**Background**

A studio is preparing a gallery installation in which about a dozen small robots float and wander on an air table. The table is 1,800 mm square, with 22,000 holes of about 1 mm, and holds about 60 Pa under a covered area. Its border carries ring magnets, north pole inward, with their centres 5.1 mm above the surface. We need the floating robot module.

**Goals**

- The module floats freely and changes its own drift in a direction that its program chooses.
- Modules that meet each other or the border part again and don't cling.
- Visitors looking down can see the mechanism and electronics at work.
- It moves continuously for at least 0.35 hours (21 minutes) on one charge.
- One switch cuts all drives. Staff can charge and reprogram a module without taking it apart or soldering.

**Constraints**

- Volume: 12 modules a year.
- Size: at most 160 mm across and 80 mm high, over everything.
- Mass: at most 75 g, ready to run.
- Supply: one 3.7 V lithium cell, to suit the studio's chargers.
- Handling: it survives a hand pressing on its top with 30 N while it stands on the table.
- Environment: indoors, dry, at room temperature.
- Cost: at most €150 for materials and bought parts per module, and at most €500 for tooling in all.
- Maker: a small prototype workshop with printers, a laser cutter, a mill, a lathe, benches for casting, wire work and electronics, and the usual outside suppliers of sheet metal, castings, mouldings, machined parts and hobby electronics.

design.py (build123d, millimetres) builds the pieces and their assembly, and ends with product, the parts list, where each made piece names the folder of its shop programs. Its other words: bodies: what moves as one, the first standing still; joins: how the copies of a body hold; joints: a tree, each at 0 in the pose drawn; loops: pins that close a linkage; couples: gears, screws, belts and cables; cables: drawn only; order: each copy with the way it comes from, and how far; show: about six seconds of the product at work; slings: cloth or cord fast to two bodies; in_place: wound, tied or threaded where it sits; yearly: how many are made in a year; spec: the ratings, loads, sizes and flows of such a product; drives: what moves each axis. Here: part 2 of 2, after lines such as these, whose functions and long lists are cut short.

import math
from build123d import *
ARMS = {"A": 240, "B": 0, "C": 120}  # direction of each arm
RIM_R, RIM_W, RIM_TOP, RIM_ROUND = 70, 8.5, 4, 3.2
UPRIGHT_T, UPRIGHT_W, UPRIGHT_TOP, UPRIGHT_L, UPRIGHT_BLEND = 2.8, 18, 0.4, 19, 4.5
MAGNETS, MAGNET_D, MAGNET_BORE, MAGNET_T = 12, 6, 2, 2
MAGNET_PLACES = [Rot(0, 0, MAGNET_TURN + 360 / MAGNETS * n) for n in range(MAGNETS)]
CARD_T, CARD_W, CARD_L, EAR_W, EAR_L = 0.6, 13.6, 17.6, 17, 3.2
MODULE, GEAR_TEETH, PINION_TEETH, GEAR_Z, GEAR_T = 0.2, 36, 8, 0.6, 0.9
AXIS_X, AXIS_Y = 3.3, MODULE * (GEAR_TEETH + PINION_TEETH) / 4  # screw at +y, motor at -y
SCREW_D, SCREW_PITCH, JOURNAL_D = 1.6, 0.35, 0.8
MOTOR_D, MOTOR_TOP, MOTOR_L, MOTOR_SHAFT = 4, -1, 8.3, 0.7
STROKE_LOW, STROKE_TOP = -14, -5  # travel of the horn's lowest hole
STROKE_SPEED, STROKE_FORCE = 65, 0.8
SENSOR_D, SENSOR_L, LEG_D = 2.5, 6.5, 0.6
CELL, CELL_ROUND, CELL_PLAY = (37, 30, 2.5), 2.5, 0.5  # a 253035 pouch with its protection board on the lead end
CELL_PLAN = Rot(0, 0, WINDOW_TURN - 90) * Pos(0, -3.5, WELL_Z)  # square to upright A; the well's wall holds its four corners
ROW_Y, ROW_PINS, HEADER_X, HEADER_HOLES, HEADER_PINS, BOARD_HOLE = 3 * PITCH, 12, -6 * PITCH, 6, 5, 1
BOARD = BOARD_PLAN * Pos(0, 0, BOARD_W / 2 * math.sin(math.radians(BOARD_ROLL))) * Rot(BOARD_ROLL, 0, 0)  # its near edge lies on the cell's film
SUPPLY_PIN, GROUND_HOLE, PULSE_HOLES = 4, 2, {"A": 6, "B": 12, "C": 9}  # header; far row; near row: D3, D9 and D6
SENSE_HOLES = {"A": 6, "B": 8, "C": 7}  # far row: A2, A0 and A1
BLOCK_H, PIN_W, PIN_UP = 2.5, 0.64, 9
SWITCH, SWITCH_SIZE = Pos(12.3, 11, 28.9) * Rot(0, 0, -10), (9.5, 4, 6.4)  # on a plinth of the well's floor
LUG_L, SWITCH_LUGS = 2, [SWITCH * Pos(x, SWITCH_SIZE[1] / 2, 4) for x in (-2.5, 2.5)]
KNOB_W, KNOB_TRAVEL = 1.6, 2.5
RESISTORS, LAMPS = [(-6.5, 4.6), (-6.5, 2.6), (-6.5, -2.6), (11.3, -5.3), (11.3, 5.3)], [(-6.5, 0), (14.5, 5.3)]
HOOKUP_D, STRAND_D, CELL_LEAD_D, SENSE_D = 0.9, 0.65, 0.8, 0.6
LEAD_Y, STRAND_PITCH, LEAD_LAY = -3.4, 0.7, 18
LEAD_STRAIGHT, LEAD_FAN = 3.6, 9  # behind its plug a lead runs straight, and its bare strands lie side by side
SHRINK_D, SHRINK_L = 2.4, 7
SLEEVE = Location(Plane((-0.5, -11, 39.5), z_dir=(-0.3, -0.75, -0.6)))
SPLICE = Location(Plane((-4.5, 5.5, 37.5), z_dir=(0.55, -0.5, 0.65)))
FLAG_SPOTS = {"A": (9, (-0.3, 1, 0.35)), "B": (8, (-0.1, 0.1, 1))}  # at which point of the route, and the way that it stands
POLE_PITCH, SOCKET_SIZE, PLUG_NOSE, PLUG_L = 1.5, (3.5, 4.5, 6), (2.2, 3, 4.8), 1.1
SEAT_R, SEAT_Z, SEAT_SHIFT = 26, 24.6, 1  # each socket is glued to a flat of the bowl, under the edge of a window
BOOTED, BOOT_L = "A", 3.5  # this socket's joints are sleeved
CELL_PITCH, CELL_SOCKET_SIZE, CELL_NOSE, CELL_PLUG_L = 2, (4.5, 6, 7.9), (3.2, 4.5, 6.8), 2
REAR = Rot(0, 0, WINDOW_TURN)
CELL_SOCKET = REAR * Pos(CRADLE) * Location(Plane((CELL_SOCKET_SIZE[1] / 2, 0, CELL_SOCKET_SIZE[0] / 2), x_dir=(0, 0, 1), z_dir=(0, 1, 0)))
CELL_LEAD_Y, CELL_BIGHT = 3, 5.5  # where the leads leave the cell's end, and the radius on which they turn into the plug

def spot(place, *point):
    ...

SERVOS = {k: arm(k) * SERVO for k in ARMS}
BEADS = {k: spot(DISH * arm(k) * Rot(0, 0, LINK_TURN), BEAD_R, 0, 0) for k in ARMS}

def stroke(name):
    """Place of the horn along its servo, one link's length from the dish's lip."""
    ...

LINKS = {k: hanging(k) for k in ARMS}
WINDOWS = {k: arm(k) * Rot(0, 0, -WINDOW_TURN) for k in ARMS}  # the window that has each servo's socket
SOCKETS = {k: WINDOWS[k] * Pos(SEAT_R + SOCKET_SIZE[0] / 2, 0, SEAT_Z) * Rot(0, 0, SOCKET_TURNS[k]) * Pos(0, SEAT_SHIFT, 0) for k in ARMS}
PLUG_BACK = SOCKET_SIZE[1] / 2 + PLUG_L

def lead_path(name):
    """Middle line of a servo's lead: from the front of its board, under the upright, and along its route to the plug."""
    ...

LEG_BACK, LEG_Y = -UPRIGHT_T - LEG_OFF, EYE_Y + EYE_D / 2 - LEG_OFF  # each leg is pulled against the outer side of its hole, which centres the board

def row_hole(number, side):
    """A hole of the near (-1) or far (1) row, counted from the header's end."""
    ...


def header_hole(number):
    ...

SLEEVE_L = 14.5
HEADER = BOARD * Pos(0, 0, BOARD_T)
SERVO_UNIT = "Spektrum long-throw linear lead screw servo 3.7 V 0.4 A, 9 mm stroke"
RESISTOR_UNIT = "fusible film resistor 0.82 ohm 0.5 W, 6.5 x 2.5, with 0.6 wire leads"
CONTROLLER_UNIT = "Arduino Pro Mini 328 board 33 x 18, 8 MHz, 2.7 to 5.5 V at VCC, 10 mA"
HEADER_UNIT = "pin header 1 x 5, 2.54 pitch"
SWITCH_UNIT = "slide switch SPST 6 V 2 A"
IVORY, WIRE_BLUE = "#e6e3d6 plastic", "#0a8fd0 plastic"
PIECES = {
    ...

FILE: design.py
    "Servo gear": {"bought": SERVO_UNIT, "material": "acetal (POM)", "finish": "#eceef2 plastic", "grams": 0.05},
    "Servo spindle": {"bought": SERVO_UNIT, "material": "steel", "finish": "blackened steel", "grams": 0.28},
    "Servo slider": {"bought": SERVO_UNIT, "material": "acetal (POM)", "finish": "#eceef2 plastic", "grams": 0.05},
    "Servo wiper": {"bought": SERVO_UNIT, "material": "phosphor bronze", "finish": "brass", "grams": 0.006},
    "Sense resistor": {"bought": RESISTOR_UNIT, "material": "ceramic", "finish": "#0a9bc8 paint", "grams": 0.15},
    **{f"Sense resistor {side} leg": {"bought": RESISTOR_UNIT, "material": "copper wire", "finish": "tin", "grams": 0.05, "set": True} for side in ("left", "right")},
    "Cell": {"bought": "LiPo cell 253035 3.7 V 220 mAh 10C with protection circuit and thermistor, 37 x 30 x 2.5", "finish": "aluminium", "grams": 4.7},
    "Cell socket": {"bought": "JST PH 3-pole socket 2 A", "material": "PA6", "finish": "#e8e6de plastic", "grams": 0.18},
    "Cell plug": {"bought": "JST PH 3-pole plug 2 A", "material": "PA6", "finish": "white plastic", "grams": 0.12},
    "Controller": {"bought": CONTROLLER_UNIT, "material": "FR4", "finish": "#12506e plastic", "grams": 1},
    "Controller chip": {"bought": CONTROLLER_UNIT, "finish": "#3a3a3e plastic", "grams": 0.1},
    "Controller chip legs": {"bought": CONTROLLER_UNIT, "material": "copper", "finish": "tin", "grams": 0.06},
    "Controller regulator": {"bought": CONTROLLER_UNIT, "finish": "black plastic", "grams": 0.015},
    "Controller resonator": {"bought": CONTROLLER_UNIT, "material": "ceramic", "finish": "nickel", "grams": 0.015},
    "Controller capacitor": {"bought": CONTROLLER_UNIT, "finish": "#c9a56a plastic", "grams": 0.03},
    "Controller resistor": {"bought": CONTROLLER_UNIT, "material": "ceramic", "finish": "black plastic", "grams": 0.002},
    "Controller lamp": {"bought": CONTROLLER_UNIT, "finish": "#e8dcc8 plastic", "grams": 0.002},
    "Reset switch": {"bought": CONTROLLER_UNIT, "material": "stainless steel 304", "finish": "nickel", "grams": 0.07},
    "Reset button": {"bought": CONTROLLER_UNIT, "material": "brass C260", "finish": "gold", "grams": 0.01},
    "Header block": {"bought": HEADER_UNIT, "material": "PBT-GF30", "finish": "#5f8f4c plastic", "grams": 0.1},
    "Header pin": {"bought": HEADER_UNIT, "material": "brass C260", "finish": "gold", "grams": 0.03},
    "Supply socket": {"bought": "single crimp socket for 0.64 pin, 3 A, in heat-shrink sleeve", "finish": "black plastic", "grams": 0.12},
    "Switch": {"bought": SWITCH_UNIT, "finish": "#a3182b plastic", "grams": 0.35},
    "Switch knob": {"bought": SWITCH_UNIT, "finish": "black plastic", "grams": 0.02},
    "Switch lug": {"bought": SWITCH_UNIT, "material": "brass C260", "finish": "tin", "grams": 0.006},
    "Sleeve": {"bought": "heat-shrink tube 2.4 x 7", "finish": "black plastic", "grams": 0.03},
    "Splice": {"bought": "solder splice in heat-shrink sleeve, 3 A", "finish": "black plastic", "grams": 0.08},
    "Lead flag": {"bought": "self-adhesive cable flag label", "finish": "white plastic", "grams": 0.01},
    "Socket boot": {"bought": "adhesive-lined heat-shrink tube 4.8 x 3.5", "finish": "black plastic", "grams": 0.03},
    "Servo socket": {"bought": "JST ZH 3-pole socket 1 A", "material": "PA6", "finish": "#e3d3b8 plastic", "grams": 0.12},
    "Servo plug": {"bought": "JST ZH 3-pole plug 1 A", "material": "PA6", "finish": "white plastic", "grams": 0.08},
}


def copies(piece, count):
    return [f"{piece}-{n + 1}" for n in range(count)]


def way(place, *direction):
    return [round(v, 4) for v in spot(place, *direction) - place.position]


def at(place, *point):
    return [round(v, 3) for v in spot(place, *point)]


NUMBER = {k: n + 1 for n, k in enumerate(ARMS)}
BODIES, JOINTS, LOOPS, COUPLES, DRIVES, JOINS, FITTING = {"frame": ["Frame-1"], "dish": ["Dish-1"]}, [], [], [], [], [], []
for k, n in NUMBER.items():
    servo, along, across = SERVOS[k], way(SERVOS[k], 0, 0, 1), way(SERVOS[k], 0, 1, 0)
    legs, ties = [f"Sense resistor {side} leg-{n}" for side in ("left", "right")], copies("Tie", 2 * n)[-2:]
    BODIES |= {f"slider {k}": [f"Servo slider-{n}", f"Servo wiper-{n}"], f"spindle {k}": [f"Servo spindle-{n}", f"Servo gear-{n}"],
               f"rotor {k}": [f"Servo pinion-{n}"], f"link {k}": [f"Link {k}-1"]}
    JOINTS += [
        {"name": f"servo {k}", "type": "slide", "on": "frame", "moves": f"slider {k}", "at": at(servo, AXIS_X, AXIS_Y, stroke(k)), "axis": along,
         "range": [round(end - stroke(k), 2) for end in (STROKE_LOW, STROKE_TOP)]},
        {"name": f"screw {k}", "type": "hinge", "on": "frame", "moves": f"spindle {k}", "at": at(servo, AXIS_X, AXIS_Y, -1), "axis": along},
        {"name": f"motor {k}", "type": "hinge", "on": "frame", "moves": f"rotor {k}", "at": at(servo, AXIS_X, -AXIS_Y, GEAR_Z), "axis": along},
        {"name": f"hook {k}", "type": "hinge", "on": f"slider {k}", "moves": f"link {k}", "at": at(LINKS[k], 0, 0, 0), "axis": across},  # it swings 8 degrees, as the dish lets it
    ]
    COUPLES += [
        {"follows": f"screw {k}", "drive": f"servo {k}", "ratio": -360 / SCREW_PITCH, "between": [f"Servo spindle-{n}", f"Servo slider-{n}"], "unit": True},
        {"follows": f"motor {k}", "drive": f"screw {k}", "ratio": -GEAR_TEETH / PINION_TEETH, "between": [f"Servo pinion-{n}", f"Servo gear-{n}"]},
    ]
    DRIVES += [{"joint": f"servo {k}", "by": [f"Servo housing-{n}", f"Servo slider-{n}"], "rated": STROKE_FORCE / 2, "peak": STROKE_FORCE, "speed": STROKE_SPEED}]  # the membrane and the dish ask 0.2 N at most
    JOINS += [[wire, held, "tie"] for wire in ties + legs for held in (f"Servo board-{n}", "Frame-1")]
    JOINS += [[f"Sense resistor-{n}", wire, "solder"] for wire in legs]
    JOINS += [[f"Tag-{n}", "Frame-1", "glue"], [f"Servo socket-{n}", "Frame-1", "glue"], [f"Servo plug-{n}", f"Servo socket-{n}", "press"]]
    unit = [f"Servo {part}-{n}" for part in "board driver track housing motor pinion gear spindle slider wiper".split()] + copies("Servo screw", 3 * n)[-3:]
    FITTING += [
        {"put": unit, "path": [way(servo, 1.2, 0, 0), way(servo, 0, 0, 30)]},
        {"put": ties, "in_place": "tied"},
        {"put": [f"Sense resistor-{n}", *legs], "from": [0, 0, 1], "travel": 20},
    ]
JOINTS += [{"name": "dish", "type": "ball", "on": "link A", "moves": "dish", "at": at(Pos(BEADS["A"]), 0, 0, 0), "axis": [0, 0, 1]}]
LOOPS += [{"between": [f"link {k}", "dish"], "type": "ball", "at": at(Pos(BEADS[k]), 0, 0, 0), "axis": [0, 0, 1]} for k in "BC"]
REFLOWED = [*[f"Controller {part}-1" for part in ("chip legs", "regulator", "resonator")], *copies("Controller capacitor", 2),
            *copies("Controller resistor", len(RESISTORS)), *copies("Controller lamp", len(LAMPS)), "Reset switch-1"]  # the Pro Mini is sold with these soldered on
PRO_MINI = ["Controller-1", "Controller chip-1", "Reset button-1", *REFLOWED]
JOINS += [[part, "Controller-1", "solder"] for part in REFLOWED]
BODIES["knob"] = ["Switch knob-1"]
JOINTS += [{"name": "power", "type": "slide", "on": "frame", "moves": "knob", "at": at(SWITCH, KNOB_TRAVEL / 2, 0, SWITCH_SIZE[2]), "axis": way(SWITCH, 1, 0, 0),
            "range": [-KNOB_TRAVEL, 0], "holds_by": ["Switch-1", "Switch knob-1"]}]
LOW, TOP = ({k: round(end - stroke(k), 2) for k in ARMS} for end in (STROKE_LOW + 0.5, STROKE_TOP - 0.5))


def pose(raised):
    return {f"servo {k}": (TOP if k in raised else LOW)[k] for k in ARMS}


RED, BLACK, BLUE, BROWN, ORANGE = "#b3152a plastic", "black plastic", WIRE_BLUE, "#6e3a2c plastic", "#dd7f55 plastic"


def end(place, point, direction=None):
    """A cable's point in a piece's axes, with the way that it runs there."""
    return [at(place, *point), way(place, *direction)] if direction else [at(place, *point)]


def cable(finish, *points, d=HOOKUP_D):
    return {"d": d, "finish": finish, "through": [["frame", *(p if isinstance(p, list) else [list(p)])] for p in points]}


def leg(name, side):
    return end(SERVOS[name], (LEG_BACK - LEG_D / 2, side * LEG_Y, 0.5))


def pole(name, number):
    """In every socket's own axes, 1: pulse; 0: plus; -1: ground."""
    return end(SOCKETS[name], (0, -SOCKET_SIZE[1] / 2 - BOOT_L * (name in BOOTED), POLE_PITCH * number), (0, 1, 0))


def pad(number, side):
    return end(HEADER, (*row_hole(number, side), 0), (0, 0, 1))


def lug_end(number):
    return end(SWITCH_LUGS[number], (0, LUG_L, 0))


def cell_lead(finish, number):
    """Up from the cell's end, behind upright B, and round over the rear window into the plug. -1: plus; 0: the cell's thermistor; 1: minus."""
    rise, radius = CELL_PLAN * Pos(CELL[0] / 2, CELL_LEAD_Y + number, CELL[2]), CELL_BIGHT + CELL_PITCH * number
    bight = CELL_SOCKET * Pos(0, CELL_SOCKET_SIZE[1] / 2 + CELL_PLUG_L, -CELL_BIGHT)
    return cable(finish, end(rise, (0, 0, -CELL[2] / 2), (1, 0, 0.3)), end(rise, (2, 0.4, 1.2)), (20.6, -4, 33.6 - number), (20.6, 5, 33.6 - number), (20.8 + 0.5 * number, 14, 33 - number),
                 *[end(bight * Rot(turn, 0, 0), (0, 0, -radius), (0, 1, 0)) for turn in range(0, 181, 45)],
                 end(CELL_SOCKET, (0, CELL_SOCKET_SIZE[1] / 2 + CELL_PLUG_L - 1, CELL_PITCH * number), (0, -1, 0)), d=CELL_LEAD_D)


def cell_pole(number):
    """From a tail of the cell's socket, upward in a quarter turn."""
    bend = CELL_SOCKET * Pos(3, -CELL_SOCKET_SIZE[1] / 2, CELL_PITCH * number)
    return [end(bend * Rot(0, 0, turn), (-3, 0, 0), (0, -1, 0)) for turn in (0, 45, 90)]


def splice_end(turn):
    return end(SPLICE * Rot(0, 0, turn), (0.5, 0, SHRINK_L), (0.3, 0, 1))


def servo_lead(name):
    """A ribbon of three strands, twisted along its path."""
    path, across, rings = lead_path(name), Vector(way(SERVOS[name], 0, 1, 0)), []
    steps = round(8 * path.length / LEAD_LAY)
    for step in range(steps + 1):
        heading = path % (step / steps)
        across = (across - heading * across.dot(heading)).normalized()
        rings.append((path @ (step / steps), across, heading.cross(across)))
    poles = Vector(way(SOCKETS[name], 0, 0, 1))
    twist = math.atan2(rings[-1][2].dot(poles), rings[-1][1].dot(poles)) + math.tau * round(path.length / LEAD_LAY - 0.5)  # it ends in line with the plug's poles
    strands, twisted = [], steps * (1 - LEAD_FAN / path.length)
    for n, finish in ((-1, BROWN), (0, RED), (1, ORANGE)):
        points = []
        for step, (middle, u, v) in enumerate(rings):
            turn, fan = twist * min(step / twisted, 1), max(step - twisted, 0) / (steps - twisted)
            points.append(middle + (u * math.cos(turn) + v * math.sin(turn)) * n * (STRAND_PITCH + fan * (1.2 - STRAND_PITCH)))
        strands.append(cable(finish, end(SERVOS[name], (CARD_T, LEAD_Y + n * 0.8, -13.5), (1, 0, -1.3)), *[tuple(round(c, 2) for c in p) for p in points],
                             end(SOCKETS[name], (0, PLUG_BACK - 1, POLE_PITCH * n), (0, -1, 0)), d=STRAND_D))
    return strands


def motor_wire(name, finish, y):
    low = MOTOR_TOP - MOTOR_L
    return cable(finish, end(SERVOS[name], (AXIS_X, y - AXIS_Y, low), (0, 0, -1)), end(SERVOS[name], (2.8, y - AXIS_Y, low - 2.2)), end(SERVOS[name], (CARD_T, y - AXIS_Y, low - 3), (-1, 0, 0)), d=0.5)


def to_rear_socket(number):
    """Down past the edge of arm B, and along the belly under the rear window's edge."""
    level = SEAT_Z + POLE_PITCH * number
    return [*(end(REAR, p) for p in ((31.5 + number, -14.6, 30.5), (31.5 + number, -12.5, level + 1), (28.8, -7, level))), pole("C", number)]


CABLES = [
    # cell to its plug, socket to switch, and on to the three resistors and the controller
    cell_lead(RED, -1), cell_lead("white plastic", 0), cell_lead(BLACK, 1),
    cable(RED, *cell_pole(-1), (10.4, 18.6, 37.3), (10.2, 16.4, 36.2), lug_end(0)),
    cable(RED, lug_end(1), (18.8, 12.6, 36.4), leg("B", 1)),
    cable(RED, lug_end(1), (14.5, 16.2, 31.8), (9, 16.8, 31), (1.5, 18.5, 34.5), leg("C", -1)),
    cable(RED, lug_end(1), (13.9, 15.6, 36), (10.5, 13, 38.6), (7.5, 3, 38.5), (2.9, -4.5, 40.8), end(SLEEVE, (0, 0, 0), (0, 0, 1)), end(SLEEVE, (0, 0, SHRINK_L), (0, 0, 1)), (-3.7, -19.3, 34.9), leg("A", 1)),
    cable(RED, end(HEADER, (*header_hole(SUPPLY_PIN), BLOCK_H + SLEEVE_L), (0, 0, 1)), (-14.5, -0.5, 52.5), (-9, 2, 55), (-6, 6, 58.5), (-8.6, 11, 61.5), (-10.7, 15.6, 58.4), (-10.4, 21, 51), (-3.8, 23.5, 44.7), (-3.1, 23, 41.7), leg("C", -1)),
    # resistors to sockets
    cable(RED, leg("A", -1), (-19.5, -10.5, 37.5), (-21.5, -2, 36.5), (-24, 4, 35.5), (-28.7, 7.3, 33.2), (-30.9, 9.6, 29), (-29.4, 8.9, 25.2), pole("A", 0)),
    cable(RED, leg("B", -1), (19.5, -10.5, 37.4), (21, -17, 35.4), (24, -22, 32), (23.5, -23, 27.5), (19.5, -21.5, 24.7), pole("B", 0)),
    cable(RED, leg("C", 1), (-12, 14.5, 37), (-4, 17.5, 36.5), (2, 20.5, 38), (6.5, 21, 41), (13.5, 20.5, 39.5), (22, 19.8, 35.5), *to_rear_socket(0)),
    # ground
    cable(BLACK, *cell_pole(1), (5, 18, 38.2), (2, 11.5, 41.5), (0.5, 5.6, 43.1), [splice_end(90)[0]]),
    cable(BLACK, pad(GROUND_HOLE, 1), end(SPLICE, (0, 0, 0))),
    cable(BLACK, splice_end(180), (-1.8, 0.6, 45.8), (-5.9, 1.6, 47.4), (-10.1, 9, 41), (-16.1, 9.4, 37.6), (-21.8, 10.5, 33.3), (-24.8, 15.5, 35.4), (-25.3, 15.1, 39.9), (-25.1, 9.2, 41), (-28.3, 5.4, 34.4), (-32.3, 7.6, 28.7), (-29.9, 8.3, 24.4), pole("A", -1)),
    cable(BLACK, splice_end(270), (2.5, -1.5, 43.1), (6, -5.5, 39.1), (10, -9, 37.5), (16, -11.9, 37), (23, -14.9, 38.5), (27, -17.5, 36.5), (28, -20, 32.5), (25.5, -22.5, 27), (20, -21.5, 23.3), pole("B", -1)),
    cable(BLACK, splice_end(0), (3.1, 1.9, 42.8), (6.2, 6.1, 42.1), (6.8, 13, 41.8), (11.5, 17, 43.5), (16, 19, 40.5), (22, 18.3, 34.8), *to_rear_socket(-1)),
    # pulses
    cable(BLUE, pad(PULSE_HOLES["A"], -1), (-3.5, -11, 35.5), (-0.5, -9, 39), (5.5, -6.5, 40.5), (7.5, -1, 38.5), (2, 4, 36.5), (-4, 10, 36), (-11, 12.5, 37.5), (-18, 11.4, 35.9), (-24.9, 7.2, 35.2), (-29, 8.8, 31.7), (-29.2, 8.3, 27.8), pole("A", 1)),
    cable(BLUE, pad(PULSE_HOLES["B"], -1), (8.5, -18.5, 35), (11, -15, 39), (15, -13, 39), (19.5, -14.5, 37.5), (24, -17, 36), (26, -20, 33), (25, -22, 29), (20.5, -21.5, 26.3), pole("B", 1)),
    cable(BLUE, pad(PULSE_HOLES["C"], -1), (3.5, -14.7, 34.3), (7.5, -10, 38.5), (10.5, -5, 41.5), (16.5, 2, 42.5), (19.5, 10, 40.5), (24.5, 17.2, 37), *to_rear_socket(1)),
    # from behind each resistor to an analogue input
    cable(BLUE, pad(SENSE_HOLES["A"], 1), (0, 4.2, 37.2), (-3.5, 0.2, 36.6), (-8, -4.5, 35.8), (-12.5, -10, 37), leg("A", -1), d=SENSE_D),
    cable(BLUE, pad(SENSE_HOLES["B"], 1), (8, 0.3, 37.2), (12.5, -2.2, 37.3), (17.5, -5, 37.6), leg("B", -1), d=SENSE_D),
    cable(BLUE, pad(SENSE_HOLES["C"], 1), (3.6, 4, 37), (-1, 9, 38.6), (-8, 12.8, 39), leg("C", 1), d=SENSE_D),
    # servo leads, looped under the top, and each motor's two wires
    *[strand for k in ARMS for strand in servo_lead(k)],
    *[motor_wire(k, finish, y) for k in ARMS for finish, y in ((RED, -0.8), ("#23439a plastic", 0.8))],
]

product = {
    "name": "Air-table module",
    "yearly": 12,
    "pieces": PIECES,
    "bodies": BODIES,
    "joints": JOINTS,
    "loops": LOOPS,
    "couples": COUPLES,
    "drives": DRIVES,
    "slings": [["Membrane-1", "frame", "dish"]],  # it is elastic and doesn't stop the dish
    # "glue" is epoxy for magnets, sockets and switch, neutral-curing (alkoxy) RTV silicone on primer for the membrane, and peelable tape for cell, film, pad, controller and tags;
    # "press" is the spring grip of a plug, which comes off by hand
    "joins": JOINS + [[magnet, "Frame-1", "glue"] for magnet in copies("Magnet", MAGNETS)] + [
        ["Membrane-1", "Frame-1", "glue"], ["Membrane-1", "Dish-1", "glue"],
        ["Socket boot-1", f"Servo socket-{NUMBER[BOOTED]}", "glue"], ["Cell socket-1", "Frame-1", "glue"], ["Cell plug-1", "Cell socket-1", "press"],
        ["Cell-1", "Frame-1", "glue"], ["Insulating film-1", "Cell-1", "glue"], ["Pad-1", "Insulating film-1", "glue"], ["Controller-1", "Pad-1", "glue"], ["Switch-1", "Frame-1", "glue"],
        *[[pin, "Controller-1", "solder"] for pin in copies("Header pin", HEADER_PINS)], ["Supply socket-1", f"Header pin-{SUPPLY_PIN}", "press"]],
    # One rail: the cell gives 3.7 V (4.2 full) and 1.25 A at most, through its own protection, its plug and the slide switch, which is also the stop: it cuts all drives.
    #   The cell is charged by its plug, whose middle pole gives the charger the cell's thermistor. To change it, the controller is peeled off its pad and tipped up on its wires.
    #   Servos A, B, C: 0.15 A running, 0.4 A stalled. Red wire from the switch, through that arm's resistor, to the middle pole of its socket; black wire to the splice.
    #   A short circuit is cut by the cell's protection. The resistors' 0.82 ohm measures each servo's current:
    #   thin blue wires take the voltage behind them to A2 (A), A0 (B) and A1 (C). If it stays 5% under VCC for 0.3 s, the program calls that slider back and ends its pulses.
    #   Each servo's driver reads its own track and feeds its motor by the short red and blue wires. There are no brakes: the screws lock themselves.
    #   Pulses: blue wires from D3 (A), D9 (B) and D6 (C) to the orange strand's pole of each socket.
    #   Controller: 10 mA by the tall red loop to header pin 4, its VCC, so that the chip runs on the cell's own voltage and measures against it; ground by the splice.
    #   The header takes the programmer once the switch is off and that socket is pulled; the switch stays off until the socket is back.
    #   Hook-up wire is AWG 28 (1.4 A), the servo leads AWG 32 (0.5 A); the servo plugs bear 1 A, the cell's 2 A.
    "cables": CABLES,
    "order": [
        {"put": ["Frame-1"]},
        *[{"put": [magnet], "from": way(place, 1, 0, 0), "travel": 10} for place, magnet in zip(MAGNET_PLACES, copies("Magnet", MAGNETS))],
        *[{"put": [f"Servo socket-{n}"], "from": way(WINDOWS[k], 1, 0, 0), "travel": 45} for k, n in NUMBER.items()],
        {"put": ["Socket boot-1"], "path": [way(SOCKETS[BOOTED], 0, -BOOT_L, 0), way(WINDOWS[BOOTED], 45, 0, 0)]},
        {"put": ["Cell-1"], "from": [0, 0, 1], "travel": 30},  # it stays unplugged until all soldering is done
        {"put": ["Insulating film-1"], "from": [0, 0, 1], "travel": 30},
        {"put": ["Pad-1", "Cell socket-1", "Switch-1", "Switch knob-1", *copies("Switch lug", 2)], "from": [0, 0, 1], "travel": 30},
        # The controller gets its header and its seven wires on the bench, and every tail is cut flush. Once it lies on the cell, only the wires' far ends are soldered.
        {"group": "controller", "steps": [{"put": PRO_MINI}, {"put": ["Header block-1", *copies("Header pin", HEADER_PINS)], "from": way(BOARD, 0, 0, 1), "travel": 10}]},
        {"put": ["@controller"], "from": [0, 0, 1], "travel": 30},
        *FITTING,
        {"put": ["Supply socket-1"], "from": way(BOARD, 0, 0, 1), "travel": 12},
        *[{"put": [f"Servo plug-{n}"], "path": [way(SOCKETS[k], 0, 3.5, 0), way(WINDOWS[k], 45, 0, 0)]} for k, n in NUMBER.items()],
        {"put": ["Splice-1", "Sleeve-1"], "from": [0, 0, 1], "travel": 35},
        *[{"put": [flag], "from": way(WINDOWS[k], 1, 0, 0), "travel": 45} for k, flag in zip(FLAG_SPOTS, copies("Lead flag", len(FLAG_SPOTS)))],
        # Each link is hitched round the dish's lip by hand; its ready-bent shank sets the length. The dish then comes up from below, and each
        # soft top leg is pushed through its horn and twisted above the hatch. The three links centre and clock the dish.
        {"put": ["Dish-1"], "from": [0, 0, -1], "travel": 30},
        {"put": [f"Link {k}-1" for k in ARMS], "in_place": "threaded"},
        # The membrane comes after the links. It lies on its mould's core, low side toward arm A, and the frame and the hanging dish are set down on it while both bonds cure.
        {"put": ["Membrane-1"], "from": [0, 0, -1], "travel": 30},
        {"put": copies("Tag", len(ARMS)), "from": [0, 0, 1], "travel": 20},
        {"put": ["Cell plug-1"], "from": way(CELL_SOCKET, 0, 1, 0), "travel": CELL_NOSE[1] + 2},
    ],
    "show": [{"move": pose(raised), "seconds": 0.8} for raised in ("ABC", "", "A", "AB", "B", "BC", "C", "CA")],
    "spec": {"size": [2 * RIM_R, 2 * RIM_R, 62], "grams": 61, "volts": 3.7, "run_hours": 0.35,
             "loads": [{"on": "Frame-1", "newtons": 30, "way": [0, 0, -1], "at": at(SERVOS["B"], -UPRIGHT_T / 2, 0, UPRIGHT_TOP)},  # a hand that presses on top
                       *[{"joint": f"servo {k}", "newtons": STROKE_FORCE} for k in ARMS]]},
}
